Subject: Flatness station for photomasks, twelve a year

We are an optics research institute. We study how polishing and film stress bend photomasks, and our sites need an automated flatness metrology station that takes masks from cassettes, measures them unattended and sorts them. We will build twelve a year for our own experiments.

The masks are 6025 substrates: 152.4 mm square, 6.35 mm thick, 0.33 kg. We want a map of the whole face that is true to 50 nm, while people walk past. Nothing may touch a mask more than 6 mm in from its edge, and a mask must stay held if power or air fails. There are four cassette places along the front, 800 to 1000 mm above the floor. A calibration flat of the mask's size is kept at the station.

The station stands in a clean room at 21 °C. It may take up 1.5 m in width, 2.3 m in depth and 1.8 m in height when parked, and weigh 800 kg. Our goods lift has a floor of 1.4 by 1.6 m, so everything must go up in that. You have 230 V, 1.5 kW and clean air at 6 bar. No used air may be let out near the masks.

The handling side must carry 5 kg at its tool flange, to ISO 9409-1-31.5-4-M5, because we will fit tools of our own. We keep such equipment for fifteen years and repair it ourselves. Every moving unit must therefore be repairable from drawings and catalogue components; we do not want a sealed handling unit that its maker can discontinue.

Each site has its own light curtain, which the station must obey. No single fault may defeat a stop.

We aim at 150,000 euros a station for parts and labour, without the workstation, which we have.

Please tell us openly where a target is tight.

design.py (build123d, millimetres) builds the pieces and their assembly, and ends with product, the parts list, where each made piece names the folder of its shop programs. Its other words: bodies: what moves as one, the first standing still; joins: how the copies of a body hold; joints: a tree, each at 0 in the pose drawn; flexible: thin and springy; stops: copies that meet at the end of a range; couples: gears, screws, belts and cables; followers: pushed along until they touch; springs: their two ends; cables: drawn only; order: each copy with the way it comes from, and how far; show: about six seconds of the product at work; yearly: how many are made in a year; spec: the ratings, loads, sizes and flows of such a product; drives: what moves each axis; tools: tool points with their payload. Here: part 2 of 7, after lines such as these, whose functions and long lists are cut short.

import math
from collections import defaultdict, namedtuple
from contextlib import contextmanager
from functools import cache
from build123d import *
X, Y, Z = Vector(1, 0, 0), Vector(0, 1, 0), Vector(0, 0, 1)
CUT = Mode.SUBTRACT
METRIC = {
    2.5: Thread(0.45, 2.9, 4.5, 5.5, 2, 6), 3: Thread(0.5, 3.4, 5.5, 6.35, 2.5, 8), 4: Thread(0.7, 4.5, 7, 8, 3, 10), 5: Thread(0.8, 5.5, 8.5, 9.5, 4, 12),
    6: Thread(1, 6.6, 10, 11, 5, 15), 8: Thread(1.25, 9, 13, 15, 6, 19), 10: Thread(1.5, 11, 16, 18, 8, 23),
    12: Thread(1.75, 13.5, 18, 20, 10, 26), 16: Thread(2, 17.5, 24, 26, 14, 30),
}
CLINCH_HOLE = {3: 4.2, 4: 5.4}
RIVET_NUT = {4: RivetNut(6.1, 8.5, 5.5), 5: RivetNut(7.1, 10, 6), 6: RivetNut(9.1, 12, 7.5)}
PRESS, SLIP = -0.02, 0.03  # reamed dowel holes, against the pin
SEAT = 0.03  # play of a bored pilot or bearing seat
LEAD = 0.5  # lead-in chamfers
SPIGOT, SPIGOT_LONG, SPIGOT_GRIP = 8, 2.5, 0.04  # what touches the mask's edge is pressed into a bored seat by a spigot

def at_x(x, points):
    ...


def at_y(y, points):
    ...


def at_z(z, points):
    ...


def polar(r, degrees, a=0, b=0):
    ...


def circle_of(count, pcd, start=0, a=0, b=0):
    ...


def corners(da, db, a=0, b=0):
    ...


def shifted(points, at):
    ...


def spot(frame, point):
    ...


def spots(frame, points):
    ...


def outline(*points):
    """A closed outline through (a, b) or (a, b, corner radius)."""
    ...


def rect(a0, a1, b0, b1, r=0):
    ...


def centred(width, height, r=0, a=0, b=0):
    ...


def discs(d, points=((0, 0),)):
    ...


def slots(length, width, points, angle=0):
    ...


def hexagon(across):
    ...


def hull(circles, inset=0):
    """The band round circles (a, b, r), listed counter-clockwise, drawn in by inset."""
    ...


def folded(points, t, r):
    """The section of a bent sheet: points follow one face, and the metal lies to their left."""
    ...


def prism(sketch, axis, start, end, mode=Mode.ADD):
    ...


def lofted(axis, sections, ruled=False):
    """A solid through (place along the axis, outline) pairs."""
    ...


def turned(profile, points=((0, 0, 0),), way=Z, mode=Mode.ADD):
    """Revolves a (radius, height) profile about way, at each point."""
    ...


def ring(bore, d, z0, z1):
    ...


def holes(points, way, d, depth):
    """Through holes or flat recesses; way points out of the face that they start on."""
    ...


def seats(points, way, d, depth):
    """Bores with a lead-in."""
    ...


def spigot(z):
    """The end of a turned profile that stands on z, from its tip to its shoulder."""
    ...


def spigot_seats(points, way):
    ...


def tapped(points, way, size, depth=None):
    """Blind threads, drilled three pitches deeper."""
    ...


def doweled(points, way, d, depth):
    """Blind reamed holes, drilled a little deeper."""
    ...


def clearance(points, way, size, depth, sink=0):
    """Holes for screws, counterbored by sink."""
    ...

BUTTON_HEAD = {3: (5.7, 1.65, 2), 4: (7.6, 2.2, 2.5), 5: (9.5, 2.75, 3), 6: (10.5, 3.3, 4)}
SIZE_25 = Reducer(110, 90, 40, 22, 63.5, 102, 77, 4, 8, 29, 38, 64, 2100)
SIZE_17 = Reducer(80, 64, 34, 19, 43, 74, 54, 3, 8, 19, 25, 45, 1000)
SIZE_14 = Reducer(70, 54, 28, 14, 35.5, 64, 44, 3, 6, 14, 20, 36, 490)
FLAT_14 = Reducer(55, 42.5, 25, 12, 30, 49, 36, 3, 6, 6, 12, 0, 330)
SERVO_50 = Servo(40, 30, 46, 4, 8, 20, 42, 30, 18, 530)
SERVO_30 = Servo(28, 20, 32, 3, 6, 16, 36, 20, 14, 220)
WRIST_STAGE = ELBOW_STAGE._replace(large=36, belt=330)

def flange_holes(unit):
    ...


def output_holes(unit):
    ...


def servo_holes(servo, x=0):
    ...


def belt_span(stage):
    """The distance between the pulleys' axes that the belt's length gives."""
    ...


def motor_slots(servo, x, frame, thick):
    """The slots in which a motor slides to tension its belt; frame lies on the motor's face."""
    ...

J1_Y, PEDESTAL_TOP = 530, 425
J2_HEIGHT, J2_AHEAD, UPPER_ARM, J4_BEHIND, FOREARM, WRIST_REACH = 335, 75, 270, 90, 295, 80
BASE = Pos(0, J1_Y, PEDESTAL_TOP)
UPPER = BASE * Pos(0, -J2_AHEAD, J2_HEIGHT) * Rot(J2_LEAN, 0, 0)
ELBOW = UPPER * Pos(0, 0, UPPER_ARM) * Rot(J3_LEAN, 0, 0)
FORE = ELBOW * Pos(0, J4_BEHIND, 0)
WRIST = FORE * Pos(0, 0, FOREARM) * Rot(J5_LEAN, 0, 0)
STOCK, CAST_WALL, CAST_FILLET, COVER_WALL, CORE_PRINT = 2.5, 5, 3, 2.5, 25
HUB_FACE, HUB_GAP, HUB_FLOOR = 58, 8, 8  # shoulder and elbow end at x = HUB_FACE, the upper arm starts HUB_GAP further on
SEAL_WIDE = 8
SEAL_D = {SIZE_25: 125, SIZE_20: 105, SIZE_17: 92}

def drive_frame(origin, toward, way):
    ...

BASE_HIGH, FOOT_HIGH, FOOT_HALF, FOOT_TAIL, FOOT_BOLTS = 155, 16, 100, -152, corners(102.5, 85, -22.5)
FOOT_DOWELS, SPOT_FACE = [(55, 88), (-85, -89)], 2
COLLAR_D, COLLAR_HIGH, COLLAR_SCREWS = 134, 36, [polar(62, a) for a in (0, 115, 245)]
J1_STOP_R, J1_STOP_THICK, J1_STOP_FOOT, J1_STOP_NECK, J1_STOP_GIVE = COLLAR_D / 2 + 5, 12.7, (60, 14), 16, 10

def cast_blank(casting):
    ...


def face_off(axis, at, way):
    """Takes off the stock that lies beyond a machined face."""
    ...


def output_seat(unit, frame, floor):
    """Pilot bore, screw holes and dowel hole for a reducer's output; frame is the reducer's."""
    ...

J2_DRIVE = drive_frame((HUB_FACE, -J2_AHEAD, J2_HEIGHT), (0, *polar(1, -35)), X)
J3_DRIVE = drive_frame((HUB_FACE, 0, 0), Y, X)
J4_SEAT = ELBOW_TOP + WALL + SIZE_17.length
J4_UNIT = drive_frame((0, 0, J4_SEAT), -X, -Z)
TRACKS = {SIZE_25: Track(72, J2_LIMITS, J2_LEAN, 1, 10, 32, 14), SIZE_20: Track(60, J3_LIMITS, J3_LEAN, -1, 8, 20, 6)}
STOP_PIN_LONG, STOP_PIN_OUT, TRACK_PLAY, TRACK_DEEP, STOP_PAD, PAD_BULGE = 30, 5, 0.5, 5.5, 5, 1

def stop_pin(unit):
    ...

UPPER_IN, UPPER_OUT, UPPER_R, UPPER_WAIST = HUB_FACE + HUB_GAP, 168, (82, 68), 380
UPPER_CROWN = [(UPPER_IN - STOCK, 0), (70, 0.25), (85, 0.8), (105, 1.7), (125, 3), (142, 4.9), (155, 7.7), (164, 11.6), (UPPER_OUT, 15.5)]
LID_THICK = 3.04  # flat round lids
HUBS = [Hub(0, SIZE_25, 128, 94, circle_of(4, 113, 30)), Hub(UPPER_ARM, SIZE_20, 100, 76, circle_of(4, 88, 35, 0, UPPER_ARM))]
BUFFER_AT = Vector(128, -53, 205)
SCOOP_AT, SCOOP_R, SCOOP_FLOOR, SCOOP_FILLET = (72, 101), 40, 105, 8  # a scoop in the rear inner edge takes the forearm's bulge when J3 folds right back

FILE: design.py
def upper_outline(inset):
    """Two hubs, joined by a hollow arc on each side."""
    (low, high), waist = (r - inset for r in UPPER_R), UPPER_WAIST + inset
    z = ((low + waist) ** 2 - (high + waist) ** 2 + UPPER_ARM ** 2) / (2 * UPPER_ARM)
    y = math.sqrt((low + waist) ** 2 - z ** 2)
    a = lambda s: Vector(s * y, z) * (low / (low + waist))
    b = lambda s: Vector(0, UPPER_ARM) + Vector(s * y, z - UPPER_ARM) * (high / (high + waist))
    arcs = [(a(-1), (0, -low), a(1)), (a(1), (y - waist, z), b(1)), (b(1), (0, UPPER_ARM + high), b(-1)), (b(-1), (waist - y, z), a(-1))]
    return Face(Wire([Edge.make_three_point_arc(*arc) for arc in arcs]))


def scoop_flank(wall):
    """The scoop's profile from the parting to its floor, or that of the wall behind it."""
    return [(SCOOP_R + 1.5 + wall, UPPER_IN - STOCK), (SCOOP_R + wall, SCOOP_FLOOR + wall, SCOOP_FILLET + wall), (0, SCOOP_FLOOR + wall)]


@cache
def upper_arm_casting():
    with BuildPart() as skin:
        add(lofted(X, [(x, upper_outline(e)) for x, e in UPPER_CROWN]))
    with BuildPart() as core:
        add(lofted(X, [(x, upper_outline(e + CAST_WALL)) for x, e in ((UPPER_IN + 6, 0.4), (78, 0.6), (90, 1), (105, 1.7), (125, 3), (142, 5.1), (UPPER_OUT - 4.5, 12))]))
        turned([(0, UPPER_IN - STOCK), *scoop_flank(CAST_WALL)], at_x(0, [SCOOP_AT]), X, CUT)
        for hub, r in zip(HUBS, UPPER_R):
            seat = HUB_FACE + hub.unit.length
            cup, rim = hub.unit.d / 2 + 6.5, UPPER_IN + SEAL_WIDE + 4
            turned([(0, UPPER_IN), (r - 3, UPPER_IN), (r - 3, rim), (cup + 0.5, rim, 3), (cup, seat + HUB_FLOOR + 2, 4), (0, seat + HUB_FLOOR + 2)], [(0, 0, hub.z)], X, CUT)
            turned(ring(0, 12, UPPER_OUT - 11, UPPER_OUT), at_x(0, hub.screws), X, CUT)
            turned([(0, 0), (11, 0), (10, STOP_PIN_LONG + 3, 4), (0, STOP_PIN_LONG + 3)], [stop_pin_at(hub)], X, CUT)
            turned([(0, UPPER_OUT - 7.5), (hub.lid / 2 + 3, UPPER_OUT - 7.5), (hub.lid / 2 + 8, UPPER_OUT - 4), (0, UPPER_OUT - 4)], [(0, 0, hub.z)], X, CUT)
            well, bore, mouth = hub.unit.d / 2 - 0.5, hub.unit.pilot / 2 - STOCK, hub.mouth / 2 - STOCK
            turned([(0, UPPER_IN - CORE_PRINT), (well - 1.5, UPPER_IN - CORE_PRINT), (well, UPPER_IN - STOCK), (well - 1, seat - STOCK, CAST_FILLET), (bore, seat - STOCK), (bore, 130),
                    (mouth + 0.5, 130), (mouth, UPPER_OUT), (mouth - 1.5, UPPER_OUT + CORE_PRINT), (0, UPPER_OUT + CORE_PRINT)], [(0, 0, hub.z)], X)
    with BuildPart() as scoop:
        turned([(0, UPPER_IN - CORE_PRINT), (SCOOP_R, UPPER_IN - CORE_PRINT), *scoop_flank(0)], at_x(0, [SCOOP_AT]), X)
    return skin.part, core.part, scoop.part


def hub_frame(hub):
    """The reducer of a hub, in the upper arm's coordinates."""
    return (UPPER.inverse() * BASE * J2_DRIVE) if hub.unit is SIZE_25 else (UPPER.inverse() * ELBOW * J3_DRIVE)


def stop_pin_at(hub):
    return spot(hub_frame(hub), (*stop_pin(hub.unit), HUB_GAP))


@cache
def make_upper_arm():
    with BuildPart() as arm:
        cast_blank(upper_arm_casting())
        face_off(X, UPPER_IN, -1)
        for hub in HUBS:
            seat, centre = HUB_FACE + hub.unit.length, [(0, hub.z)]
            holes(at_x(UPPER_IN, centre), -X, hub.unit.d + 4, seat - UPPER_IN)
            seats(at_x(UPPER_IN, centre), -X, SEAL_D[hub.unit] - 0.04, SEAL_WIDE)
            holes(at_x(UPPER_OUT, centre), X, hub.mouth, UPPER_OUT - seat - HUB_FLOOR)
            holes(at_x(UPPER_OUT, centre), X, hub.lid + 1, LID_THICK)
            output_seat(hub.unit, hub_frame(hub), HUB_FLOOR)
            holes(at_x(UPPER_OUT, hub.screws), X, 4, 12)
            doweled([stop_pin_at(hub)], -X, TRACKS[hub.unit].pin + PRESS, STOP_PIN_LONG - STOP_PIN_OUT + 0.5)
        holes([BUFFER_AT - Y * 6], -Y, 18, 7)
        holes([BUFFER_AT], -Y, 5, 12)
    return arm.part


def hub_lid(hub):
    with BuildPart() as lid:
        prism(discs(hub.lid, [(0, hub.z)]), X, UPPER_OUT - LID_THICK, UPPER_OUT)
        clearance(at_x(UPPER_OUT, hub.screws), X, 4, LID_THICK)
    return lid.part


@cache
def make_shoulder_lid():
    return hub_lid(HUBS[0])


@cache
def make_elbow_lid():
    return hub_lid(HUBS[1])


@cache
def make_buffer():
    with BuildPart() as buffer:
        turned([(0, -5), (2.5, -5), (2.5, 0), (8.8, 0), (8.8, 6), (4, 17, 1.5), (0, 17)])
    return buffer.part


# Forearm: a fork, open toward +x, with a cover on each side
FORE_BASE, FORE_HALF, FORK_HALF, FORK_SCOOP, FORE_TAPER = 117, 47, 31, 262, 1.4
FORE_HULL = [(0, FOREARM, 47), (-45, 119, 5), (45, 119, 5)]
FORE_ROOM, FORE_WALL = (-41, 41, 135, 224), 6
FORE_SCREWS = [(-44, 126), (44, 126), (-42, 232), (42, 232), (0, FOREARM + 40.5)]
COVER_SEAT, COVER_NOTCH = 9, 12  # each screw head sits in a notch that is open to the cover's rim
GASKET, GASKET_FREE, COVER_BOSS, SIDE_COVER = 1, 1.5, 5.4, 17  # the covers' bosses stop the foam's squeeze at a third
J5_SEAT, TRUNNION_SEAT, TRUNNION_D, TRUNNION_FLANGE = -37, 42, 53, 68
TRUNNION_SCREWS = circle_of(4, 61, 45)
J5_MOTOR_Y = 12
J5_MOTOR_Z = FOREARM - math.sqrt(belt_span(WRIST_STAGE) ** 2 - J5_MOTOR_Y ** 2)
J5_DRIVE = drive_frame((J5_SEAT - SIZE_14.flange, 0, FOREARM), (0, J5_MOTOR_Y, J5_MOTOR_Z - FOREARM), X)
J5_UNIT = J5_DRIVE * Rot(0, 0, 180 / SIZE_14.count)  # one screw head lies between the belt's runs, and none under them
BULGE_Y, BULGE_Z, BULGE_X = 15, 165, 100
# The conduit leaves by a flat on the upper rear corner of the right-hand bulge, outboard of the shoulder, onto which the forearm's back folds
FORE_GLAND, GLAND_RISE, TOOL_GLAND, CONDUIT = Vector(80, 31, 195), 45, 16, 10
GLAND_WAY = Vector(0, *polar(1, GLAND_RISE))
GLAND_WALL, GLAND_NUT_FLATS, GLAND_NUT_HIGH, NUT_POCKET, GLAND_PLAY = 4, 19, 3, 2, 0.4  # a pocket keeps the lock nut from turning
GLAND_NUT = Plane(FORE_GLAND - GLAND_WAY * GLAND_WALL, x_dir=X.cross(GLAND_WAY), z_dir=-GLAND_WAY)
FORE_TIE = (22, -52, 137)  # a thread for the user's cable tie
COVER_FACE, TRIM_PLATE, TRIM_PLATE_Z, TRIM_PLATE_SCREWS = FORE_HALF + GASKET + SIDE_COVER, (38, 102), 263, [(0, 236), (0, 254)]


@cache
def forearm_casting():
    side, (y0, y1, z0, z1) = FORE_HALF + STOCK, FORE_ROOM
    room = lambda e: rect(y0 + e, y1 - e, z0 + e, z1 - e, 12 - e)
    with BuildPart() as skin:
        add(lofted(X, [(-side, hull(FORE_HULL, FORE_TAPER)), (0, hull(FORE_HULL)), (side, hull(FORE_HULL, FORE_TAPER))], True))
    with BuildPart() as core:
        add(lofted(X, [(FORE_WALL + 2 - FORE_HALF, room(1.5)), (side, room(0)), (side + CORE_PRINT, room(1.5))], True))
        fillet(core.faces().sort_by(Axis.X)[0].edges(), CAST_FILLET)
        prism(outline((-FORK_HALF, 365), (-FORK_HALF, FORK_SCOOP - FORK_HALF, FORK_HALF), (FORK_HALF, FORK_SCOOP - FORK_HALF, FORK_HALF), (FORK_HALF, 365)), Y, -70, 70)
        prism(discs(88, [(0, FOREARM)]), X, -FORK_HALF, FORK_HALF)
        bore = TRUNNION_D / 2 - STOCK
        turned([(0, -side - CORE_PRINT), (bore - 2.5, -side - CORE_PRINT), (bore, -FORK_HALF), (bore, FORK_HALF), (bore - 2.5, side + CORE_PRINT), (0, side + CORE_PRINT)], [(0, 0, FOREARM)], X)
    return skin.part, core.part


def j5_motor_seat():
    return centred(52, 56, 10, J5_MOTOR_Y, J5_MOTOR_Z)


@cache
def make_forearm():
    axis = [(0, FOREARM)]
    with BuildPart() as forearm:
        cast_blank(forearm_casting())
        for way in (-1, 1):
            face_off(X, way * FORE_HALF, way)
            tapped(at_x(way * FORE_HALF, FORE_SCREWS), X * way, 3)
        face_off(Z, FORE_BASE, -1)
        tapped([FORE_TIE], -Y, 4, 9)
        holes([(0, 0, FORE_BASE)], -Z, SIZE_17.d + 1, J4_SEAT - FORE_BASE)
        seats([(0, 0, J4_SEAT)], -Z, SIZE_17.pilot + SEAT, 15)
        tapped(spots(J4_UNIT, at_z(0, flange_holes(SIZE_17))), -Z, SIZE_17.screw, 7)
        seats(at_x(-FORE_HALF, axis), -X, SIZE_14.d + SEAT, FORE_HALF + J5_SEAT)
        holes(at_x(-FORE_HALF, axis), -X, SIZE_14.output + 2, FORE_HALF - FORK_HALF)
        holes(spots(J5_UNIT, at_z(SIZE_14.flange, flange_holes(SIZE_14))), -X, SIZE_14.screw, -J5_SEAT - FORK_HALF)
        holes(at_x(FORE_HALF, axis), X, TRUNNION_FLANGE, FORE_HALF - TRUNNION_SEAT)
        seats(at_x(TRUNNION_SEAT, axis), X, TRUNNION_D + SEAT, TRUNNION_SEAT - FORK_HALF)
        holes(at_x(TRUNNION_SEAT, [(a, FOREARM + b) for a, b in TRUNNION_SCREWS]), X, 3, TRUNNION_SEAT - FORK_HALF)
        prism(j5_motor_seat(), X, FORE_WALL - FORE_HALF, FORE_WALL + 3 - FORE_HALF, CUT)
        motor_slots(SERVO_50, belt_span(WRIST_STAGE), Pos(-FORE_HALF - J5_DRIVE.position.X, 0, 0) * J5_DRIVE, FORE_WALL)
    return forearm.part


def side_outline(inset):
    """The forearm's flank, which gaskets and covers share."""
    r = 4 + inset
    return hull([(0, FOREARM, 47 - FORE_TAPER), *((s * (50 - FORE_TAPER - r), FORE_BASE + r, r) for s in (-1, 1))], inset)


@cache
def make_forearm_gasket():
    with BuildPart() as gasket:
        prism(side_outline(0), X, 0, GASKET_FREE)
        prism(outline((-37.5, 132, 8), (37.5, 132, 8), (35.5, FOREARM + 35.5, 35), (-35.5, FOREARM + 35.5, 35)), X, 0, GASKET_FREE, CUT)
        holes(at_x(GASKET_FREE, FORE_SCREWS), X, COVER_BOSS, GASKET_FREE)
    return gasket.part


def gland_corner(depth):
    """The corner of the bulge, down to depth under the gland's seat."""
    return Pos(FORE_GLAND.Y, FORE_GLAND.Z) * Rot(0, 0, GLAND_RISE) * rect(-depth, 15, -25, 25)


@cache
def forearm_cover(gland=False):
    start = FORE_HALF + GASKET
    rounding = [(0, 0), (4, 0.2), (8, 0.7), (12, 1.8), (15, 3.6), (SIDE_COVER, 7)]
    dome = lambda e: rect(BULGE_Y - 30 + e, BULGE_Y + 30 - e, BULGE_Z - 44 + e, BULGE_Z + 44 - e, 19 - e / 2)
    with BuildPart() as room:
        add(lofted(X, [(start + x, side_outline(e + COVER_WALL)) for x, e in ((-1, 0), (6, 0.5), (11, 2), (SIDE_COVER - 2, 5))]))
        add(lofted(X, [(start + 4, dome(COVER_WALL + 0.6)), (BULGE_X - 12, dome(COVER_WALL + 4.5)), (BULGE_X - COVER_WALL, dome(COVER_WALL + 10))], True))
        prism(discs(9.5, FORE_SCREWS), X, start - 2, BULGE_X, CUT)
        if gland:
            prism(gland_corner(GLAND_WALL + NUT_POCKET), X, COVER_FACE - 2, BULGE_X, CUT)
    with BuildPart() as cover:
        add(lofted(X, [(start + x, side_outline(e)) for x, e in rounding]))
        add(lofted(X, [(BULGE_X - x, dome(e)) for x, e in ((BULGE_X - start - 4, 0.5), (42, 0.9), (30, 1.8), (18, 3.2), (9, 5), (4, 7.2), (1.2, 10), (0, 13.5))]))
        add(room.part, mode=CUT)
        prism(discs(COVER_BOSS, FORE_SCREWS), X, FORE_HALF, start)
        clearance(at_x(BULGE_X, FORE_SCREWS), X, 3, BULGE_X - FORE_HALF)
        for y, z in FORE_SCREWS:
            outward = 90 if y == 0 else 0 if y > 0 else 180
            prism(slots(COVER_NOTCH + METRIC[3].sink, METRIC[3].sink, [polar(COVER_NOTCH / 2, outward, y, z)], outward), X, start + COVER_SEAT, BULGE_X, CUT)
    return cover.part


@cache
def make_encoder_cover():
    with BuildPart() as cover:
        add(forearm_cover(gland=True))
        prism(gland_corner(0), X, COVER_FACE, BULGE_X + 1, CUT)
        holes([FORE_GLAND], GLAND_WAY, TOOL_GLAND + GLAND_PLAY, GLAND_WALL)
        extrude(GLAND_NUT * hexagon(GLAND_NUT_FLATS + GLAND_PLAY), amount=NUT_POCKET, dir=-GLAND_WAY, mode=CUT)
        clearance(at_x(COVER_FACE, TRIM_PLATE_SCREWS), X, 3, COVER_WALL)
    return cover.part


@cache
def make_cover_plate():
    with BuildPart() as plate:
        prism(centred(*TRIM_PLATE, 6, 0, TRIM_PLATE_Z), X, COVER_FACE, COVER_FACE + LINER)
        clearance(at_x(COVER_FACE + LINER, TRIM_PLATE_SCREWS), X, 3, LINER)
    return plate.part


@cache
def make_belt_cover():
    with BuildPart() as cover:
        add(forearm_cover())
        mirror(about=Plane.YZ, mode=Mode.REPLACE)
    return cover.part


# Wrist: a barrel on J5 with the J6 motor inside
WRIST_R, WRIST_HALF, NECK_D, NECK_TOP, WRIST_WALL, WRIST_BORE = 42, 29.5, 59, 41, 5, 50.5
WRIST_BEARING = (40, 52, 7)
J6_SEAT, ADAPTER_SPIGOT, ADAPTER_SINK, J6_POCKET = 46, 43, 2, 32
J6_UNIT = Pos(0, 0, J6_SEAT)
J5_IN_WRIST = WRIST.inverse() * FORE * J5_UNIT
ISO_PCD, ISO_PILOT = 31.5, 20  # ISO 9409-1-31.5-4-M5
ISO_SCREWS, ISO_DOWEL = circle_of(4, ISO_PCD, 45), [(ISO_PCD / 2, 0)]
FLANGE_THICK = WRIST_REACH - J6_SEAT - FLAT_14.length


@cache
def wrist_casting():
    side, top = WRIST_HALF + STOCK, NECK_TOP + STOCK + 1
    with BuildPart() as skin:
        turned([(0, -side), (WRIST_R - 1, -side), (WRIST_R, 0), (WRIST_R - 1, side), (0, side)], way=X)
        turned(ring(0, NECK_D, 0, top))
        prism(outline((-side, top - 1.2), (0, top - 0.1), (side, top - 1.2), (side, top + 5), (-side, top + 5)), Y, -side, side, CUT)
    with BuildPart() as core:
        bore, pilot = WRIST_BORE / 2 - STOCK, SIZE_14.pilot / 2 - STOCK
        turned([(0, -side - CORE_PRINT), (pilot - 2, -side - CORE_PRINT), (pilot, -15), (bore, -15), (bore - 1, side), (bore - 2.5, side + CORE_PRINT), (0, side + CORE_PRINT)], way=X)
        prism(centred(J6_POCKET, J6_POCKET, 4), Z, -33, top - 4)
        turned([(0, top - 4), (J6_POCKET / 2, top - 4), (J6_POCKET / 2 - 1.5, top + CORE_PRINT), (0, top + CORE_PRINT + 1)])
    return skin.part, core.part


@cache
def make_wrist():
    seat = J5_UNIT.position.X + SIZE_14.length
    with BuildPart() as wrist:
        cast_blank(wrist_casting())
        face_off(X, WRIST_HALF, 1)
        face_off(X, -WRIST_HALF, -1)
        face_off(Z, NECK_TOP, 1)
        holes([(-WRIST_HALF, 0, 0)], -X, SIZE_14.output + 2, WRIST_HALF + seat)
        holes([(WRIST_HALF, 0, 0)], X, WRIST_BORE, WRIST_HALF - seat - WRIST_WALL)
        seats([(WRIST_HALF, 0, 0)], X, WRIST_BEARING[1] - 0.01, WRIST_BEARING[2])
        output_seat(SIZE_14, J5_IN_WRIST, WRIST_WALL)
        seats([(0, 0, NECK_TOP)], Z, ADAPTER_SPIGOT + SEAT, ADAPTER_SINK + 0.5)
        tapped(at_z(NECK_TOP, flange_holes(FLAT_14)), Z, 3, 9)
    return wrist.part


@cache
def make_trunnion():
    """The reducer locates the wrist. This side floats: the bearing slides on the journal, against a wave washer."""
    bore, journal, end = 13, WRIST_BEARING[0] / 2 - 0.01, WRIST_HALF - WRIST_BEARING[2]
    with BuildPart() as trunnion:
        turned([(bore, end), (journal - LEAD, end), (journal, end + LEAD), (journal, FORK_HALF), (TRUNNION_D / 2 - LEAD, FORK_HALF), (TRUNNION_D / 2, FORK_HALF + LEAD),
                (TRUNNION_D / 2, TRUNNION_SEAT), (TRUNNION_FLANGE / 2 - 0.3, TRUNNION_SEAT), (TRUNNION_FLANGE / 2 - 0.3, TRUNNION_SEAT + 4), (bore + 2, TRUNNION_SEAT + 4), (bore, TRUNNION_SEAT + 2)])
        clearance(at_z(TRUNNION_SEAT + 4, TRUNNION_SCREWS), Z, 3, 4)
    return trunnion.part


@cache
def make_wrist_neck():
    low, top, bore, seat = NECK_TOP - ADAPTER_SINK, J6_SEAT + FLAT_14.flange, (SERVO_30.pilot + SEAT) / 2, (FLAT_14.d + SEAT) / 2
    with BuildPart() as neck:
        turned([(bore, low), (ADAPTER_SPIGOT / 2 - LEAD, low), (ADAPTER_SPIGOT / 2, low + LEAD), (ADAPTER_SPIGOT / 2, NECK_TOP), (NECK_D / 2, NECK_TOP), (NECK_D / 2, top),
                (seat + LEAD, top), (seat, top - LEAD), (seat, J6_SEAT), (bore, J6_SEAT)])
        clearance(at_z(J6_SEAT, flange_holes(FLAT_14)), Z, 3, J6_SEAT - NECK_TOP)
        clearance(at_z(J6_SEAT, servo_holes(SERVO_30)), Z, 3, J6_SEAT - low, 3.5)
    return neck.part


@cache
def make_tool_flange():
    r, skirt, seat, pilot = 30, -19.5, (FLAT_14.output + SEAT) / 2, (ISO_PILOT + SEAT) / 2
    with BuildPart() as flange:
        turned([(pilot, -FLANGE_THICK), (seat, -FLANGE_THICK), (seat, -FLANGE_THICK - 2), (r - 2, -FLANGE_THICK - 2), (r - 2, skirt), (r, skirt), (r, -1), (r - 1, 0), (pilot + LEAD, 0), (pilot, -LEAD)])
        holes(at_z(0, ISO_SCREWS), Z, 5, FLANGE_THICK)
        holes(at_z(0, ISO_DOWEL), Z, 5 + PRESS, FLANGE_THICK)
        clearance(at_z(0, output_holes(FLAT_14)), Z, 3, FLANGE_THICK, 4)
    return flange.part


# Edge gripper, in the tool's coordinates
MASK, MASK_THICK = 152.4, 6.35  # SEMI P1 6025 substrate
MASK_AT = 180  # from the flange; the tool disc then stops 5 short of the support plate
DISC_D, DISC_THICK, DISC_SCREWS = 72, 12, [(-29, 2), (29, 2), (-12, 27), (12, 27)]
PALM, PALM_TOP, PALM_FLOOR = (-72, 72, -12, 70), 38, 20
PALM_LID_THICK, PALM_LID_SCREWS = 1.52, corners(67.5, 32, 0, 31)
PALM_GLAND, GRIPPER_DOWELS = Vector(PALM[1], 50, 25), [(-24, 16), (24, 16)]  # the same two pins locate body and cylinder on the disc
ACTUATOR, ACTUATOR_Y, ACTUATOR_TOP, ACTUATOR_SCREWS = (92, 32), 8, 40, [(0, -1), (0, 17)]
JAW_TOP, JAW_SCREWS, JAW_STROKE, JAW_RESERVE = 46, [(18, 12), (32, 12)], 6, 1.5
GRIP = 40  # N a jaw; a level mask wedges each jaw open with 11 N
FINGER_Y, FINGER_FOOT, TIP_ROOT, TIP_RIM, TIP_SCREW, TIP_Z = (7, 17), 16, 3.5, 6.5, 3.5, (MASK_AT - 72, MASK_AT - 54)
TIP_X = MASK / 2 + MASK_THICK / 2 - 1.5 + TIP_ROOT
VALVE_AT, VALVE_SCREWS = (-33, 48), [(-14, 0), (14, 0)]
MASK_SENSOR = (55, 0)  # in the mask's plane: it looks at the near edge


@cache
def make_tool_disc():
    r, pilot = DISC_D / 2, ISO_PILOT / 2
    with BuildPart() as disc:
        turned([(0, -3.5), (pilot - LEAD, -3.5), (pilot, LEAD - 3.5), (pilot, 0), (r - 2, 0), (r, 2), (r, DISC_THICK - 1), (r - 1, DISC_THICK), (0, DISC_THICK)])
        clearance(at_z(DISC_THICK, ISO_SCREWS), Z, 5, DISC_THICK, 6)
        holes(at_z(DISC_THICK, ISO_DOWEL), Z, 5 + SLIP, DISC_THICK)
        holes(at_z(DISC_THICK, DISC_SCREWS), Z, 4, DISC_THICK)
        holes(at_z(DISC_THICK, GRIPPER_DOWELS), Z, 4 + PRESS, DISC_THICK)
    return disc.part


def valve_screws():
    return [(VALVE_AT[0] + a, VALVE_AT[1] + b) for a, b in VALVE_SCREWS]


@cache
def make_gripper_body():
    with BuildPart() as body:
        prism(rect(*PALM, 4), Z, DISC_THICK, PALM_TOP)
        prism(rect(-63, 63, PALM[2] + 3, PALM[3] - 8, 6), Z, PALM_FLOOR, PALM_TOP, CUT)
        floor = PALM_FLOOR - DISC_THICK
        clearance(at_z(PALM_FLOOR, DISC_SCREWS), Z, 4, floor, 4.5)
        holes(at_z(PALM_FLOOR, ACTUATOR_SCREWS), Z, 4, floor)
        holes(at_z(PALM_FLOOR, valve_screws()), Z, 3, floor)
        tapped(at_z(PALM_TOP, PALM_LID_SCREWS), Z, 3)
        prism(centred(12, 18, 4, 57, PALM_GLAND.Y), Z, PALM_GLAND.Z - 9, PALM_FLOOR, CUT)  # room for the tap
        holes([PALM_GLAND], X, TOOL_GLAND, 12)
        holes(at_z(PALM_FLOOR, GRIPPER_DOWELS), Z, 4 + SLIP, floor)
    return body.part

@cache
def make_gripper_lid():
    with BuildPart() as lid:
        prism(rect(*PALM, 4), Z, PALM_TOP, PALM_TOP + PALM_LID_THICK)
        prism(centred(ACTUATOR[0] + 1, ACTUATOR[1] + 1, 4.5, 0, ACTUATOR_Y), Z, PALM_TOP, PALM_TOP + PALM_LID_THICK, CUT)
        clearance(at_z(PALM_TOP + PALM_LID_THICK, PALM_LID_SCREWS), Z, 3, PALM_LID_THICK)
        holes(at_z(PALM_TOP + PALM_LID_THICK, [MASK_SENSOR]), Z, 8.3, PALM_LID_THICK)
    return lid.part


def jaw_rail(play):
    y, z = ACTUATOR_Y, ACTUATOR_TOP
    return outline((y - 7 - play, z - 8 - play), (y + 7 + play, z - 8 - play), (y + 7 + play, z - 3 + play), (y + 4 + play, z - 3 + play), (y + 4 + play, z + 0.1),
                   (y - 4 - play, z + 0.1), (y - 4 - play, z - 3 + play), (y - 7 - play, z - 3 + play))


@cache
def make_gripper_cylinder():
    with BuildPart() as case:
        prism(centred(*ACTUATOR, 4, 0, ACTUATOR_Y), Z, PALM_FLOOR, ACTUATOR_TOP)
        for way in (-1, 1):
            prism(jaw_rail(0.05), X, way * (12 - JAW_RESERVE), way * (38 + JAW_STROKE), CUT)
        clearance(at_z(ACTUATOR_TOP, ACTUATOR_SCREWS), Z, 4, ACTUATOR_TOP - PALM_FLOOR, 6.5)
        holes(at_z(PALM_FLOOR, GRIPPER_DOWELS), -Z, 4 + SLIP, 5)
    return case.part


def jaw_screws(way):
    return [(way * a, b) for a, b in JAW_SCREWS]


@cache
def make_jaw(way):
    with BuildPart() as jaw:
        prism(jaw_rail(0), X, way * 12, way * 38)
        prism(rect(way * 12, way * 38, -2, 20), Z, ACTUATOR_TOP + 0.1, JAW_TOP + 2)
        prism(rect(way * 12, way * 38, FINGER_Y[0] - SEAT / 2, FINGER_Y[1] + SEAT / 2), Z, JAW_TOP, JAW_TOP + 2, CUT)  # keeps the finger in the mask's plane
        holes(at_z(JAW_TOP, jaw_screws(way)), Z, 3, 5.5)
    return jaw.part


@cache
def make_finger():
    """Left and right are one piece, turned over: it has the tips' seats on both faces. The grip splays it by 0.02 between them."""
    outer, inner, top, foot = TIP_X + TIP_RIM, TIP_X - TIP_RIM, TIP_Z[1] + 6, JAW_TOP + FINGER_FOOT
    with BuildPart() as finger:
        prism(outline((12, JAW_TOP), (outer, JAW_TOP, 6), (outer, top, 3), (inner, top, 3), (inner, foot + 24, 12), (inner - 14, foot, 12), (12, foot)), Y, *FINGER_Y)
        clearance(at_z(foot, JAW_SCREWS), Z, 3, FINGER_FOOT)
        for y, way in zip(FINGER_Y, (-Y, Y)):
            spigot_seats(at_y(y, [(TIP_X, z) for z in TIP_Z]), way)
        holes(at_y(FINGER_Y[0], [(TIP_X, z) for z in TIP_Z]), -Y, 3, FINGER_Y[1] - FINGER_Y[0])
    return finger.part


@cache
def make_finger_tip():
    foot = -FINGER_Y[0]
    with BuildPart() as tip:
        turned([(1.7, foot - SPIGOT_LONG), *spigot(foot), (TIP_RIM, foot), (TIP_RIM, -4.5), (TIP_ROOT, -1.5), (TIP_ROOT, 1.5), (TIP_RIM, 4.5), (TIP_RIM, 6), (3.1, 6), (3.1, TIP_SCREW), (1.7, TIP_SCREW)])
    return tip.part


@cache
def make_mask():
    with BuildPart() as mask:
        prism(centred(MASK, MASK, 2.5), Y, -MASK_THICK / 2, MASK_THICK / 2)
    return mask.part


@cache
def make_gripper_valve():
    with BuildPart() as valve:
        prism(centred(52, 16, 1), Z, 0, 11)
        clearance(at_z(11, VALVE_SCREWS), Z, 3, 11)
    return valve.part


@cache
def make_threaded_barrel(thread, length, collar, high, bore=0):
    """A sensor, socket or fitting that a nut holds in a panel: its collar stands on z = 0."""
    with BuildPart() as barrel:
        turned([(bore / 2, -length), (thread / 2, -length), (thread / 2, 0), (collar / 2, 0), (collar / 2, high - 0.5), (collar / 2 - 0.5, high), (bore / 2, high)])
    return barrel.part


# ---------------------------------------------------------------- the handler cabinet

WIDTH, DEPTH, HEIGHT, SKIRT = 1250, 1085, 800, 20
# Blanks too large or limp to tumble have their cut edges brushed to 0.2 by hand before they are bent and coated; the edges are drawn square
SHEET, BEND, LINER, LINER_BEND, THICK_SHEET, THICK_BEND = 1.52, 1.6, 1.21, 1.3, 2.66, 2.7
HALF, SEAM = WIDTH / 2, 2
FRONT_POST, REAR_POST, RIM_X, RIM_REAR, BAND_LOW = 130, DEPTH - 73, 515, 990, 560

# Welded frame
TUBE, TUBE_WALL, TUBE_R, TOOL_HOLE = 50.8, 2.5, 5, 15
FRAME_PLAY = 3  # what the welded frame may be off: so much lies between it and the skin, and peeled shims fill it
LEG_X, LEG_Y = HALF - SHEET - FRAME_PLAY - TUBE / 2, (SHEET + TUBE / 2, DEPTH - SHEET - TUBE / 2)
FRAME_LOW, FRAME_TOP = SKIRT + 2, HEIGHT - SHEET
LOW_RAIL, MID_RAIL, TOP_RAIL = FRAME_LOW + TUBE / 2, BAND_LOW + TUBE / 2, FRAME_TOP - TUBE / 2
LOW_TOP, LEG_LENGTH = FRAME_LOW + TUBE, FRAME_TOP - FRAME_LOW - 2
CROSS_LENGTH, SIDE_LENGTH, MIDDLE_Y = 2 * LEG_X - TUBE, LEG_Y[1] - LEG_Y[0] - TUBE, DEPTH / 2
BEARER_Y, POST_SCREW_Z = (J1_Y - 85, J1_Y + 85), (36, 56)
TOP_BOLTS_X, BAND_STUDS_Y = (-425, -85, 85, 425), (-380, 0, 380)
DOOR_Y, DOOR_PINS = (FRONT_POST + REAR_POST) / 2, (-300, 300)
DOOR_SWITCH_Y, DOOR_STOP_Y, DOOR_STOP = (-345, -323), (-250, 300), (15, 10)
DOCK_X, DOCK_D, DOCK_COLLAR, DOCK_WASHER = (-300, 300), 16, 25.4, (8.4, 24, 2)
CORNER_PLATE, CORNER_THICK, FOOT_AT, CASTOR_AT, CASTOR_BOLTS = 225, 9.53, (90, 90), (165, 96), corners(23, 23)
COLUMN, COLUMN_WALL, COLUMN_FOOT, COLUMN_HEAD = 152.4, 5, 9.53, 19.05
BRACE, BRACE_SLOPE = 38.1, 35
BRACE_RUNS = {"Front brace": (LEG_Y[0] + TUBE / 2, J1_Y - COLUMN / 2), "Rear brace": (LEG_Y[1] - TUBE / 2, J1_Y + COLUMN / 2)}
FRAME_EARTH_X, RIM_EARTH, DOOR_EARTH = 500, (-540, 63), (-11, 200)
BAND_EARTH, WELL_EARTH = (-85, -400), (495, -390)

# The well
WELL_X, WELL_Y, WELL_FLOOR = RIM_X - 0.5, (FRONT_POST + 9, RIM_REAR - 1), BAND_LOW + TUBE
WELL_MIDDLE, WELL_TOP = sum(WELL_Y) / 2, HEIGHT - 0.5
DECK_RAIL_Y, DECK_SCREWS_X = 322, (40, 290, 390)
HATCH, HATCH_LAP, HATCH_SCREWS = (185, 200), 22, [(x, y) for x in (30, 170) for y in (-211, 211)]
VENT, VENT_PITCH = (50, 8), (90, 44)

# Load plates on their shelf
SHELF, SHELF_Y, SHELF_WALL, SHELF_HALF = (127, 76.2), 10, 3, 612
LOAD_X, LOAD_HALF, LOAD_Y, LOAD_THICK = (-510, -170, 170, 510), 118, (-62, 152), 7.94
LOAD_SCREWS, LOAD_SENSOR_Y = [(-92, 122), (92, 122)], 30
LOAD_DOWELS = [(-92, 35), (92, 35)]  # from the shelf through the riser into the plate's underside
LOAD_DOWEL, LOAD_DOWEL_DEEP, LOAD_SLOT, RISER_PLAY = 5, 4.5, 7, 0.4  # a reamed hole places the plate and a slot squares it; the riser only spaces it
SHELF_TOP, SHELF_SCREWS = HEIGHT + SHELF[1], [((a + b) / 2, y) for a, b in zip(LOAD_X, LOAD_X[1:]) for y in (50, 120)]
STOP_THICK = 6.35

STOP_BUTTON, LOCK_AT, DOOR_PULL_Z = (70, 730), 516, 434
PULL, PULL_HOLE = (148, 54), (136, 42)
INLETS = {"mains": (420, 150), "air": (470, 150), "instrument": (340, 150), "guard": (270, 150), "reset": (200, 150), "pendant": (-410, 150), "exhaust": (-460, 150)}
GROMMET, OUTLET_D, PLUG_D, PLUG_AT, RESET_AT, RESET_BOX = 40, 20, 37, (200, 1960), (60, 2000), (68, 68, 52)  # behind the station


def square_tube(length, width=TUBE, height=TUBE, wall=TUBE_WALL, r=TUBE_R):
    """Along x, about its middle."""
    prism(centred(width, height, r), X, -length / 2, length / 2)
    prism(centred(width - 2 * wall, height - 2 * wall, r - wall), X, -length / 2, length / 2, CUT)


def rail(length, through=(), top=(), bottom=(), side=(), dock=(), size=5, bolt=6):
    """A frame tube. through: bolt holes in its top wall, each over a hole for the tool; dock: holes through both sides; the others: holes for rivet nuts in one wall."""
    with BuildPart() as tube:
        square_tube(length)
        if dock:
            holes([(x, TUBE / 2, 0) for x in dock], Y, DOCK_D, TUBE)
        if through:
            clearance([(x, 0, TUBE / 2) for x in through], Z, bolt, TUBE_WALL)
            holes([(x, 0, -TUBE / 2) for x in through], -Z, TOOL_HOLE, TUBE_WALL)
        for places, way in ((top, Z), (bottom, -Z), (side, Y)):
            if places:
                holes([X * x + way * (TUBE / 2) for x in places], way, RIVET_NUT[size].hole, TUBE_WALL)
    return tube.part


@cache
def make_cabinet_leg():
    return rail(LEG_LENGTH, side=[z - FRAME_LOW - LEG_LENGTH / 2 for z in POST_SCREW_Z])


@cache
def make_low_cross_rail():
    return rail(CROSS_LENGTH, dock=DOCK_X)


@cache
def make_top_cross_rail():
    return rail(CROSS_LENGTH, through=TOP_BOLTS_X)


@cache
def make_bearer_rail():
    return rail(CROSS_LENGTH, top=(*CONTROLLER_BOLTS_X, PANEL_BOLT_X, FRAME_EARTH_X))


@cache
def make_deck_rail():
    return rail(CROSS_LENGTH, top=[s * x for x in DECK_SCREWS_X for s in (-1, 1)], bottom=[PANEL_TOP_X])


@cache
def make_low_side_rail():
    return rail(SIDE_LENGTH, top=[DOOR_Y - MIDDLE_Y + y for y in DOOR_PINS])


@cache
def make_mid_side_rail():
    return rail(SIDE_LENGTH, bottom=DOOR_SWITCH_Y + DOOR_STOP_Y, size=4)


@cache
def make_top_side_rail():
    return rail(SIDE_LENGTH, through=[DOOR_Y - MIDDLE_Y + y for y in BAND_STUDS_Y], bolt=5)


def castor_bolts():
    return [(CASTOR_AT[0] + a, CASTOR_AT[1] + b) for a, b in CASTOR_BOLTS]


@cache
def make_corner_plate():
    """Lies on the low rails, round a leg; the origin is the leg's outer corner."""
    edge, notch = 30, TUBE + 1
    with BuildPart() as plate:
        prism(outline((notch, edge), (CORNER_PLATE, edge, 5), (CORNER_PLATE, 130, 15), (edge, 130, 5), (edge, notch), (notch, notch, 5)), Z, -CORNER_THICK / 2, CORNER_THICK / 2)
        holes(at_z(CORNER_THICK / 2, [FOOT_AT]), Z, 16, CORNER_THICK)
        holes(at_z(CORNER_THICK / 2, castor_bolts()), Z, 6, CORNER_THICK)
    return plate.part


@cache
def make_levelling_foot():
    with BuildPart() as foot:
        turned([(0, 0), (30, 0), (30, 6), (12, 16), (8, 16), (8, 115), (0, 115)])
        prism(hexagon(17), Z, 16, 26)
    return foot.part


CASTOR_WHEEL, CASTOR_WIDE, CASTOR_AXLE, CASTOR_STEEL = 50, 26, (14, LOW_TOP - 29), 4


@cache
def make_castor_fork():
    (trail, drop), inside = CASTOR_AXLE, CASTOR_WIDE / 2 + 0.1
    with BuildPart() as fork:
        prism(centred(60, 60, 6), Z, -CASTOR_STEEL, 0)
        turned(ring(0, 46, -13, -CASTOR_STEEL))
        prism(outline((-15, -13), (trail - 11, -drop - 10, 4), (trail + 11, -drop - 10, 4), (15, -13)), Y, -inside - CASTOR_STEEL, inside + CASTOR_STEEL)
        prism(rect(-40, 40, -70, -13 - CASTOR_STEEL), Y, -inside, inside, CUT)
        turned(ring(0, 12, -inside - 1, inside + 1), [(trail, 0, -drop)], Y)
        clearance(at_z(0, CASTOR_BOLTS), Z, 6, CASTOR_STEEL)
    return fork.part


@cache
def make_castor_wheel():
    half = CASTOR_WIDE / 2
    with BuildPart() as wheel:
        turned([(6.05, -half), (CASTOR_WHEEL / 2, -half, 3), (CASTOR_WHEEL / 2, half, 3), (6.05, half)])
    return wheel.part


@cache
def make_column_foot():
    with BuildPart() as plate:
        prism(centred(200, 200, 10), Z, 0, COLUMN_FOOT)
        holes([(0, 0, COLUMN_FOOT)], Z, 100, COLUMN_FOOT)
    return plate.part


COLUMN_LENGTH = PEDESTAL_TOP - COLUMN_HEAD - COLUMN_FOOT - LOW_TOP


@cache
def make_column():
    with BuildPart() as column:
        square_tube(COLUMN_LENGTH, COLUMN, COLUMN, COLUMN_WALL, 2 * COLUMN_WALL)
    return column.part


def brace_length(name):
    start, end = BRACE_RUNS[name]
    return abs(end - start) / math.cos(math.radians(BRACE_SLOPE))


def brace(name):
    """From a low cross rail up to the column, so that the arm cannot rock on its bearers."""
    half, slant = brace_length(name) / 2, BRACE * math.tan(math.radians(BRACE_SLOPE))
    with BuildPart() as tube:
        square_tube(2 * (half + slant), BRACE, BRACE)
        prism(outline((-half - slant, -BRACE), (half - slant, -BRACE), (half + slant, BRACE), (slant - half, BRACE)), Z, -BRACE, BRACE, Mode.INTERSECT)
    return tube.part


@cache
def make_front_brace():
    return brace("Front brace")


@cache
def make_rear_brace():
    return brace("Rear brace")


@cache
def make_column_head():
    """It also closes the arm's base from below."""
    with BuildPart() as plate:
        prism(rect(-160, 110, -110, 110, 15), Z, -COLUMN_HEAD, 0)
        holes(at_z(0, FOOT_BOLTS), Z, 10, COLUMN_HEAD)
        holes(at_z(0, FOOT_DOWELS), Z, 6 + PRESS, COLUMN_HEAD)
    return plate.part


def end_panel(post, top, rim_half):
    """Front or rear skin, with the corner posts and the top rim folded back; its face is y = 0."""
    flat, start = HALF - SHEET - BEND, SHEET + BEND
    prism(folded([(-HALF, post), (-HALF, 0), (HALF, 0), (HALF, post)], SHEET, BEND), Z, SKIRT, HEIGHT - start)
    prism(folded([(post, HEIGHT), (0, HEIGHT), (0, HEIGHT - 20)], SHEET, BEND), X, -flat, flat)
    for way in (-1, 1):
        prism(rect(start + 2, post, HEIGHT - start - 1, HEIGHT), X, way * (HALF - SHEET), way * HALF)
        holes(at_x(way * HALF, [(LEG_Y[0], z) for z in POST_SCREW_Z]), X * way, METRIC[6].clear, SHEET)
    prism(rect(-rim_half, rim_half, post - 1, top), Z, FRAME_TOP, HEIGHT)
    holes(at_z(HEIGHT, [RIM_EARTH]), Z, 5, SHEET)


@cache
def make_front_panel():
    with BuildPart() as panel:
        end_panel(FRONT_POST, WELL_Y[0] - 1, RIM_X - 1)
        clearance([(x, LEG_Y[0], HEIGHT) for x in TOP_BOLTS_X], Z, 6, SHEET)
        holes(at_x(HALF, [STOP_BUTTON]), X, 22.4, SHEET)
        holes([SHELF_OUTLET], Z, OUTLET_D, SHEET)
    return panel.part


@cache
def make_rear_panel():
    with BuildPart() as panel:
        end_panel(DEPTH - REAR_POST, DEPTH - RIM_REAR, RIM_X - 1)
        holes([(x, LEG_Y[0], HEIGHT) for x in TOP_BOLTS_X], Z, 5, SHEET)
        for name, (x, z) in INLETS.items():
            holes([(-x, 0, z)], -Y, GROMMET if name == "instrument" else 12.4, SHEET)
        holes([(x, 0, LOW_RAIL) for x in DOCK_X], -Y, DOCK_COLLAR + 3, SHEET)
    return panel.part


DOOR_HALF = (REAR_POST - FRONT_POST) / 2 - SEAM


@cache
def make_side_band():
    """Its face is x = 0, and it reaches toward -x."""
    with BuildPart() as band:
        prism(folded([(0, BAND_LOW), (0, HEIGHT), (RIM_X - HALF, HEIGHT)], SHEET, BEND), Y, -DOOR_HALF - 1, DOOR_HALF + 1)
        holes([(LEG_X - HALF, y, HEIGHT) for y in BAND_STUDS_Y], Z, 5, SHEET)
        holes(at_z(HEIGHT, [BAND_EARTH]), Z, 5, SHEET)
    return band.part


DOOR_TOP, DOOR_FLANGE, DOOR_LIP, DOOR_LIFT = BAND_LOW - 4, 20, 19 + FRAME_PLAY, 3
DOOR_RETURN = 14  # the lip is folded down again: this face meets the door stops, and is the door sensor's target
DOOR_SEAT, DOOR_SHIM_D = LOW_TOP + FRAME_PLAY, 24  # two shims set each door's height from the middle rail
LOCK_D, LOCK_FLATS = 19, 16


@cache
def make_door():
    start = SHEET + BEND
    with BuildPart() as door:
        prism(folded([(0, SKIRT), (0, DOOR_TOP), (-DOOR_LIP, DOOR_TOP), (-DOOR_LIP, DOOR_TOP - DOOR_RETURN)], SHEET, BEND), Y, start - DOOR_HALF, DOOR_HALF - start)
        prism(folded([(-DOOR_FLANGE, -DOOR_HALF), (0, -DOOR_HALF), (0, DOOR_HALF), (-DOOR_FLANGE, DOOR_HALF)], SHEET, BEND), Z, LOW_TOP + 15, DOOR_TOP - start - 2)
        prism(rect(-DOOR_HALF, DOOR_HALF, SKIRT, LOW_TOP + 13), X, -SHEET, 0)
        prism(centred(*PULL_HOLE, 2, 0, DOOR_PULL_Z), X, -SHEET, 0, CUT)
        prism(discs(LOCK_D + 0.4, [(0, LOCK_AT)]) & centred(LOCK_FLATS + 0.4, 30, 0, 0, LOCK_AT), X, -SHEET, 0, CUT)
        holes([(DOOR_EARTH[0], DOOR_HALF, DOOR_EARTH[1])], Y, 5, SHEET)
    return door.part


@cache
def make_door_ledge():
    """Spot-welded inside the door; it drops over two screw heads on the low rail, and stands on their shims."""
    with BuildPart() as ledge:
        prism(folded([(-SHEET - 43, DOOR_SEAT), (-SHEET, DOOR_SEAT), (-SHEET, DOOR_SEAT + 28)], SHEET, BEND), Y, -330, 330)
        head = BUTTON_HEAD[5][0]
        prism(slots(head + 3.5, head + 1.3, [(LEG_X - HALF, y) for y in DOOR_PINS], 90), Z, DOOR_SEAT, DOOR_SEAT + SHEET, CUT)
    return ledge.part


@cache
def make_pull():
    """A flush pull that snaps into its panel, whose face is z = 0."""
    (wide, high), (a, b) = PULL, (size / 2 - 0.1 for size in PULL_HOLE)
    with BuildPart() as pull:
        prism(centred(wide, high, 3), Z, 0, 2.5)
        prism(centred(2 * a, 2 * b, 2), Z, -20, 0)
        for way in (-1, 1):
            prism(outline((way * (b - 1), -SHEET - 0.05), (way * (b + 0.7), -SHEET - 0.05), (way * (b - 1), -12)), X, -20, 20)
        prism(centred(2 * a - 4, 2 * b - 4, 3), Z, -18, 2.5, CUT)
    return pull.part


LOCK_LENGTH, LOCK_CAM = SHEET + FRAME_PLAY + TUBE + 0.7, 3  # the cam turns up behind the middle rail
LOCK_STEP, LOCK_STEP_LONG = BAND_LOW - LOCK_AT - 1.5, 11  # and its step under that rail, so that a locked door cannot be lifted


@cache
def make_lock_barrel():
    with BuildPart() as barrel:
        turned([(5.05, -LOCK_LENGTH), (LOCK_D / 2, -LOCK_LENGTH), (LOCK_D / 2, 0), (14, 0), (14, 3), (11, 7), (5.05, 7)])
        for way in (-1, 1):
            prism(rect(way * LOCK_FLATS / 2, way * LOCK_D, -LOCK_D, LOCK_D), Z, -LOCK_LENGTH, 0, CUT)
    return barrel.part


@cache
def make_lock_plug():
    with BuildPart() as plug:
        turned([(0, -LOCK_LENGTH - 0.02), (5, -LOCK_LENGTH - 0.02), (5, 7.05), (7, 7.05), (7, 8.5), (0, 8.5)])
        prism(centred(6.5, 6.5), Z, -LOCK_LENGTH - LOCK_CAM, -LOCK_LENGTH)
        prism(centred(1.5, 8), Z, 3, 8.5, CUT)
        holes([(0, 0, -LOCK_LENGTH - LOCK_CAM)], -Z, 4, 10)
    return plug.part


@cache
def make_lock_cam():
    with BuildPart() as cam:
        prism(hull([(0, 0, 9), (0, 52, 8)]), Z, -LOCK_LENGTH - LOCK_CAM, -LOCK_LENGTH - 0.02)
        prism(discs(2 * LOCK_STEP) & rect(-7, 7, LOCK_STEP - 6, LOCK_STEP + 1), Z, -LOCK_LENGTH - LOCK_CAM, LOCK_STEP_LONG - LOCK_LENGTH)
        prism(centred(6.6, 6.6), Z, -LOCK_LENGTH - LOCK_CAM, 0, CUT)
    return cam.part


@cache
def make_door_switch():
    with BuildPart() as switch:
        prism(centred(36, 13, 2), Z, -13, 0)
        clearance([(y - sum(DOOR_SWITCH_Y) / 2, 0, 0) for y in DOOR_SWITCH_Y], Z, 4, 13)
    return switch.part


@cache
def make_mains_plug():
    """CEE 7/7; the cord enters at z = 0."""
    with BuildPart() as plug:
        turned([(0, 0), (5, 0), (7, 20), (PLUG_D / 2, 34), (PLUG_D / 2, 52), (0, 52)])
        turned(ring(0, 4.8, 52, 71), [(-9.5, 0, 0), (9.5, 0, 0)])
    return plug.part


@cache
def make_reset_box():
    """On a long lead, so that the site can hang it outside the light curtain"""
    with BuildPart() as box:
        prism(centred(*RESET_BOX[:2], 6), Z, 0, RESET_BOX[2])
        turned([(0, 0), (14.5, 0), (14.5, 10), (11.5, 10), (11.5, 8), (0, 8)], [(0, 0, RESET_BOX[2])])
    return box.part


@cache
def make_stop_guard():
    with BuildPart() as guard:
        turned([(11.2, 0), (31, 0), (35, 42), (32.5, 42), (28.8, 2.5), (11.2, 2.5)])
        prism(outline((-17, 12, 5), (17, 12, 5), (21, 44), (-21, 44)), X, -40, 40, CUT)
    return guard.part


@cache
def make_stop_button():
    with BuildPart() as button:
        turned([(0, -48), (10.5, -48), (10.5, -14), (11, -14), (11, 2.5), (15, 2.5), (15, 14), (9, 14), (9, 23), (20, 25), (20, 35, 3), (0, 38)])
    return button.part


@cache
def make_well_half():
    """The +x half of the well's lining, about the well's middle: a slotted deck with three walls."""
    half, start = WELL_Y[1] - WELL_MIDDLE, LINER + LINER_BEND
    clear = lambda x, y: (x > HATCH[0] + HATCH_LAP + 30 or abs(y) > HATCH[1] + HATCH_LAP + 8) and abs(abs(y) - DECK_RAIL_Y) > 20 and x < WELL_X - 45
    vents = [(x, y) for j in range(-9, 10) for i in range(6) if clear(x := 45 + VENT_PITCH[0] * (i + j % 2 / 2), y := VENT_PITCH[1] * j)]
    with BuildPart() as well:
        prism(folded([(0.5, WELL_FLOOR), (WELL_X, WELL_FLOOR), (WELL_X, WELL_TOP)], LINER, LINER_BEND), Y, start - half, half - start)
        prism(folded([(-half, WELL_TOP), (-half, WELL_FLOOR), (half, WELL_FLOOR), (half, WELL_TOP)], LINER, LINER_BEND), X, 0.5, WELL_X - start)
        prism(centred(2 * HATCH[0], 2 * HATCH[1], 10), Z, WELL_FLOOR, WELL_FLOOR + LINER, CUT)
        prism(slots(*VENT, vents), Z, WELL_FLOOR, WELL_FLOOR + LINER, CUT)
        clearance([(x, s * DECK_RAIL_Y, WELL_FLOOR + LINER) for x in DECK_SCREWS_X for s in (-1, 1)], Z, 5, LINER)
        holes(at_z(WELL_FLOOR + LINER, HATCH_SCREWS), Z, CLINCH_HOLE[4], LINER)
        holes(at_z(WELL_FLOOR + LINER, [WELL_EARTH]), Z, 5, LINER)
    return well.part


@cache
def make_hatch_plate():
    with BuildPart() as plate:
        prism(rect(0.5, HATCH[0] + HATCH_LAP, -HATCH[1] - HATCH_LAP, HATCH[1] + HATCH_LAP, 3), Z, -LINER / 2, LINER / 2)
        holes([(0, J1_Y - WELL_MIDDLE, LINER / 2)], Z, COLLAR_D + 6, LINER)
        prism(centred(J1_STOP_NECK + 2 * J1_STOP_GIVE + 6, 2 * J1_STOP_THICK + 6, 3, 0, J1_Y - WELL_MIDDLE - J1_STOP_R), Z, -LINER, LINER, CUT)
        prism(slots(*VENT, [(x, VENT_PITCH[1] * j) for j in range(-4, 5) for x in (60, 150) if x > 100 or abs(VENT_PITCH[1] * j - J1_Y + WELL_MIDDLE) > 85]), Z, -LINER, LINER, CUT)
        clearance(at_z(LINER / 2, HATCH_SCREWS), Z, 4, LINER)
    return plate.part


SHELF_OUTLET = Vector(545, 90, HEIGHT)


@cache
def make_shelf():
    y, top = SHELF_Y + SHELF[0] / 2, SHELF[1] / 2
    with BuildPart() as shelf:
        square_tube(2 * SHELF_HALF, *SHELF, SHELF_WALL, TUBE_R)
        holes([(x, LEG_Y[0] - y, -top) for x in TOP_BOLTS_X], -Z, RIVET_NUT[6].hole, SHELF_WALL)
        holes([(x + a, b - y, top) for x in LOAD_X for a, b in LOAD_SCREWS], Z, RIVET_NUT[6].hole, SHELF_WALL)
        holes([(x + a, b - y, top) for x in LOAD_X for a, b in LOAD_DOWELS], Z, LOAD_DOWEL + PRESS, SHELF_WALL)
        holes([(x, LOAD_SENSOR_Y - y, top) for x in LOAD_X], Z, 12, SHELF_WALL)
        holes(at_z(top, shifted(SHELF_SCREWS, (0, -y))), Z, 4, SHELF_WALL)
        holes([(SHELF_OUTLET.X, SHELF_OUTLET.Y - y, -top)], -Z, OUTLET_D + 5, SHELF_WALL)
    return shelf.part


@cache
def make_shelf_cap():
    with BuildPart() as cap:
        prism(centred(SHELF[0] - 1, SHELF[1] - 1, 5), X, -THICK_SHEET / 2, THICK_SHEET / 2)
    return cap.part


@cache
def make_load_plate():
    (front, rear), w = LOAD_Y, LOAD_HALF
    right = [(22, 68, 22), (22, front + 26, 5), (36, front + 12, 5), (36, front, 2), (66, front, 2), (66, front + 20, 5), (92, front + 20, 5), (92, front, 2), (w - 6, front, 2), (w, front + 12, 5), (w, rear, 3)]
    with BuildPart() as plate:
        prism(outline(*right, *((-x, y, r) for x, y, r in right[::-1])), Z, 0, LOAD_THICK)
        clearance(at_z(LOAD_THICK, LOAD_SCREWS), Z, 6, LOAD_THICK)
        doweled(at_z(0, LOAD_DOWELS[:1]), -Z, LOAD_DOWEL + SLIP, LOAD_DOWEL_DEEP)
        prism(slots(LOAD_SLOT, LOAD_DOWEL + SLIP, LOAD_DOWELS[1:]), Z, 0, LOAD_DOWEL_DEEP, CUT)
    return plate.part


@cache
def make_plate_riser():
    with BuildPart() as riser:
        prism(outline((-LOAD_HALF, SHELF_Y + 6, 3), (-50, SHELF_Y + 6, 3), (-50, 80, 12), (50, 80, 12), (50, SHELF_Y + 6, 3), (LOAD_HALF, SHELF_Y + 6, 3), (LOAD_HALF, 140, 3), (-LOAD_HALF, 140, 3)), Z, 0, LOAD_THICK)
        clearance(at_z(LOAD_THICK, LOAD_SCREWS), Z, 6, LOAD_THICK)
        holes(at_z(LOAD_THICK, LOAD_DOWELS), Z, LOAD_DOWEL + RISER_PLAY, LOAD_THICK)
    return riser.part


@cache
def make_cassette_stop():
    with BuildPart() as stop:
        prism(rect(-26, 26, -22, 30, 2), Z, 0, STOP_THICK)
        prism(slots(26, 14, [(0, 4)], 90), Z, STOP_THICK - 3.8, STOP_THICK, CUT)
        prism(slots(18.6, 6.6, [(0, 4)], 90), Z, 0, STOP_THICK, CUT)
    return stop.part


# Fixtures in the well: a rack for waiting masks, and a nest that squares a mask up
FIXTURE_X, FIXTURE_Y, FIXTURE_Z = sum(DECK_SCREWS_X[1:]) / 2, WELL_MIDDLE + DECK_RAIL_Y, WELL_FLOOR + LINER
FIXTURE_SCREWS = [(x - FIXTURE_X, 0) for x in DECK_SCREWS_X[1:]]
FIXTURE_FOOT, RACK_INSIDE, RACK_DEEP, RACK_HIGH, COMB, COMB_GROOVE = 9.53, MASK - 8, 96, 118, 19.05, 5
COMB_X = RACK_INSIDE / 2 + COMB / 2
COMB_SCREWS, RACK_SIDE_SCREWS, RACK_SIDE = (-30, 30), (20, 98), 3.04
NEST_TOP, NEST_THICK, NEST_POST_D, NEST_POST_SCREWS = 782, 7.94, 44.45, circle_of(3, 28, 90)
NEST_POST_HIGH = NEST_TOP - NEST_THICK - FIXTURE_Z - FIXTURE_FOOT
COMB_SLOT, COMB_PITCH, COMB_LEAD = 8, 22, 2.5
COMB_BEVEL = COMB_GROOVE + COMB_LEAD
PEG_BASE, PEG_STEP, PEG_FALL = 19, 11.65, 0.7  # the mask's rim lies on a cone that falls away from each peg
NEST_PEG_D, NEST_PEG_TOP, NEST_LEAD = 13, 30, 5
NEST_PEG_AT = (MASK + NEST_PEG_D) / 2 + 0.1
NEST_PEGS, NEST_PADS = corners(NEST_PEG_AT, 36) + corners(36, NEST_PEG_AT), corners(24, 24)  # the finger tips pass outside the pegs, from any side


@cache
def make_rack_floor():
    with BuildPart() as floor:
        prism(centred(RACK_INSIDE + 2 * COMB, RACK_DEEP, 2), Z, 0, FIXTURE_FOOT)
        clearance(at_z(FIXTURE_FOOT, FIXTURE_SCREWS), Z, 5, FIXTURE_FOOT, 5.5)
        clearance(at_z(0, corners(COMB_X + 2, COMB_SCREWS[1])), -Z, 4, FIXTURE_FOOT, 4.5)
    return floor.part


def comb_grooves():
    a, b = COMB_SLOT / 2, COMB_SLOT / 2 + COMB_LEAD
    groove = outline((-a, -10), (a, -10), (a, RACK_HIGH - 18), (b, RACK_HIGH - 8), (b, RACK_HIGH + 10), (-b, RACK_HIGH + 10), (-b, RACK_HIGH - 8), (-a, RACK_HIGH - 18))
    return Sketch([Pos(COMB_PITCH * (k - 1.5), 0) * groove.face() for k in range(4)])


def square_comb():
    """Its grooves face -x, and open into a funnel at the top."""
    with BuildPart() as comb:
        prism(centred(COMB, RACK_DEEP), Z, 0, RACK_HIGH)
        prism(comb_grooves(), X, -COMB / 2, COMB_GROOVE - COMB / 2, CUT)
        tapped([(2, y, 0) for y in COMB_SCREWS], -Z, 4, 13)
        for way in (-1, 1):
            tapped([(2, way * RACK_DEEP / 2, z) for z in RACK_SIDE_SCREWS], Y * way, 4)
    return comb.part


@cache
def make_rack_comb():
    with BuildPart() as comb:
        add(square_comb())
        prism(outline((-COMB / 2, RACK_HIGH - COMB_BEVEL), (COMB_BEVEL - COMB / 2, RACK_HIGH), (-COMB / 2, RACK_HIGH)), Y, -RACK_DEEP / 2, RACK_DEEP / 2, CUT)
    return comb.part


def rack_side_screws():
    return [(s * (COMB_X + 2), FIXTURE_FOOT + z) for s in (-1, 1) for z in RACK_SIDE_SCREWS]


@cache
def make_rack_side():
    with BuildPart() as side:
        prism(rect(-COMB_X - COMB / 2, COMB_X + COMB / 2, 0, FIXTURE_FOOT + RACK_HIGH, 2), Y, 0, RACK_SIDE)
        clearance(at_y(RACK_SIDE, rack_side_screws()), Y, 4, RACK_SIDE)
    return side.part


@cache
def make_nest_foot():
    with BuildPart() as foot:
        prism(centred(125, 56, 8), Z, 0, FIXTURE_FOOT)
        clearance(at_z(FIXTURE_FOOT, FIXTURE_SCREWS), Z, 5, FIXTURE_FOOT, 5.5)
        clearance(at_z(0, NEST_POST_SCREWS), -Z, 4, FIXTURE_FOOT, 4.5)
    return foot.part
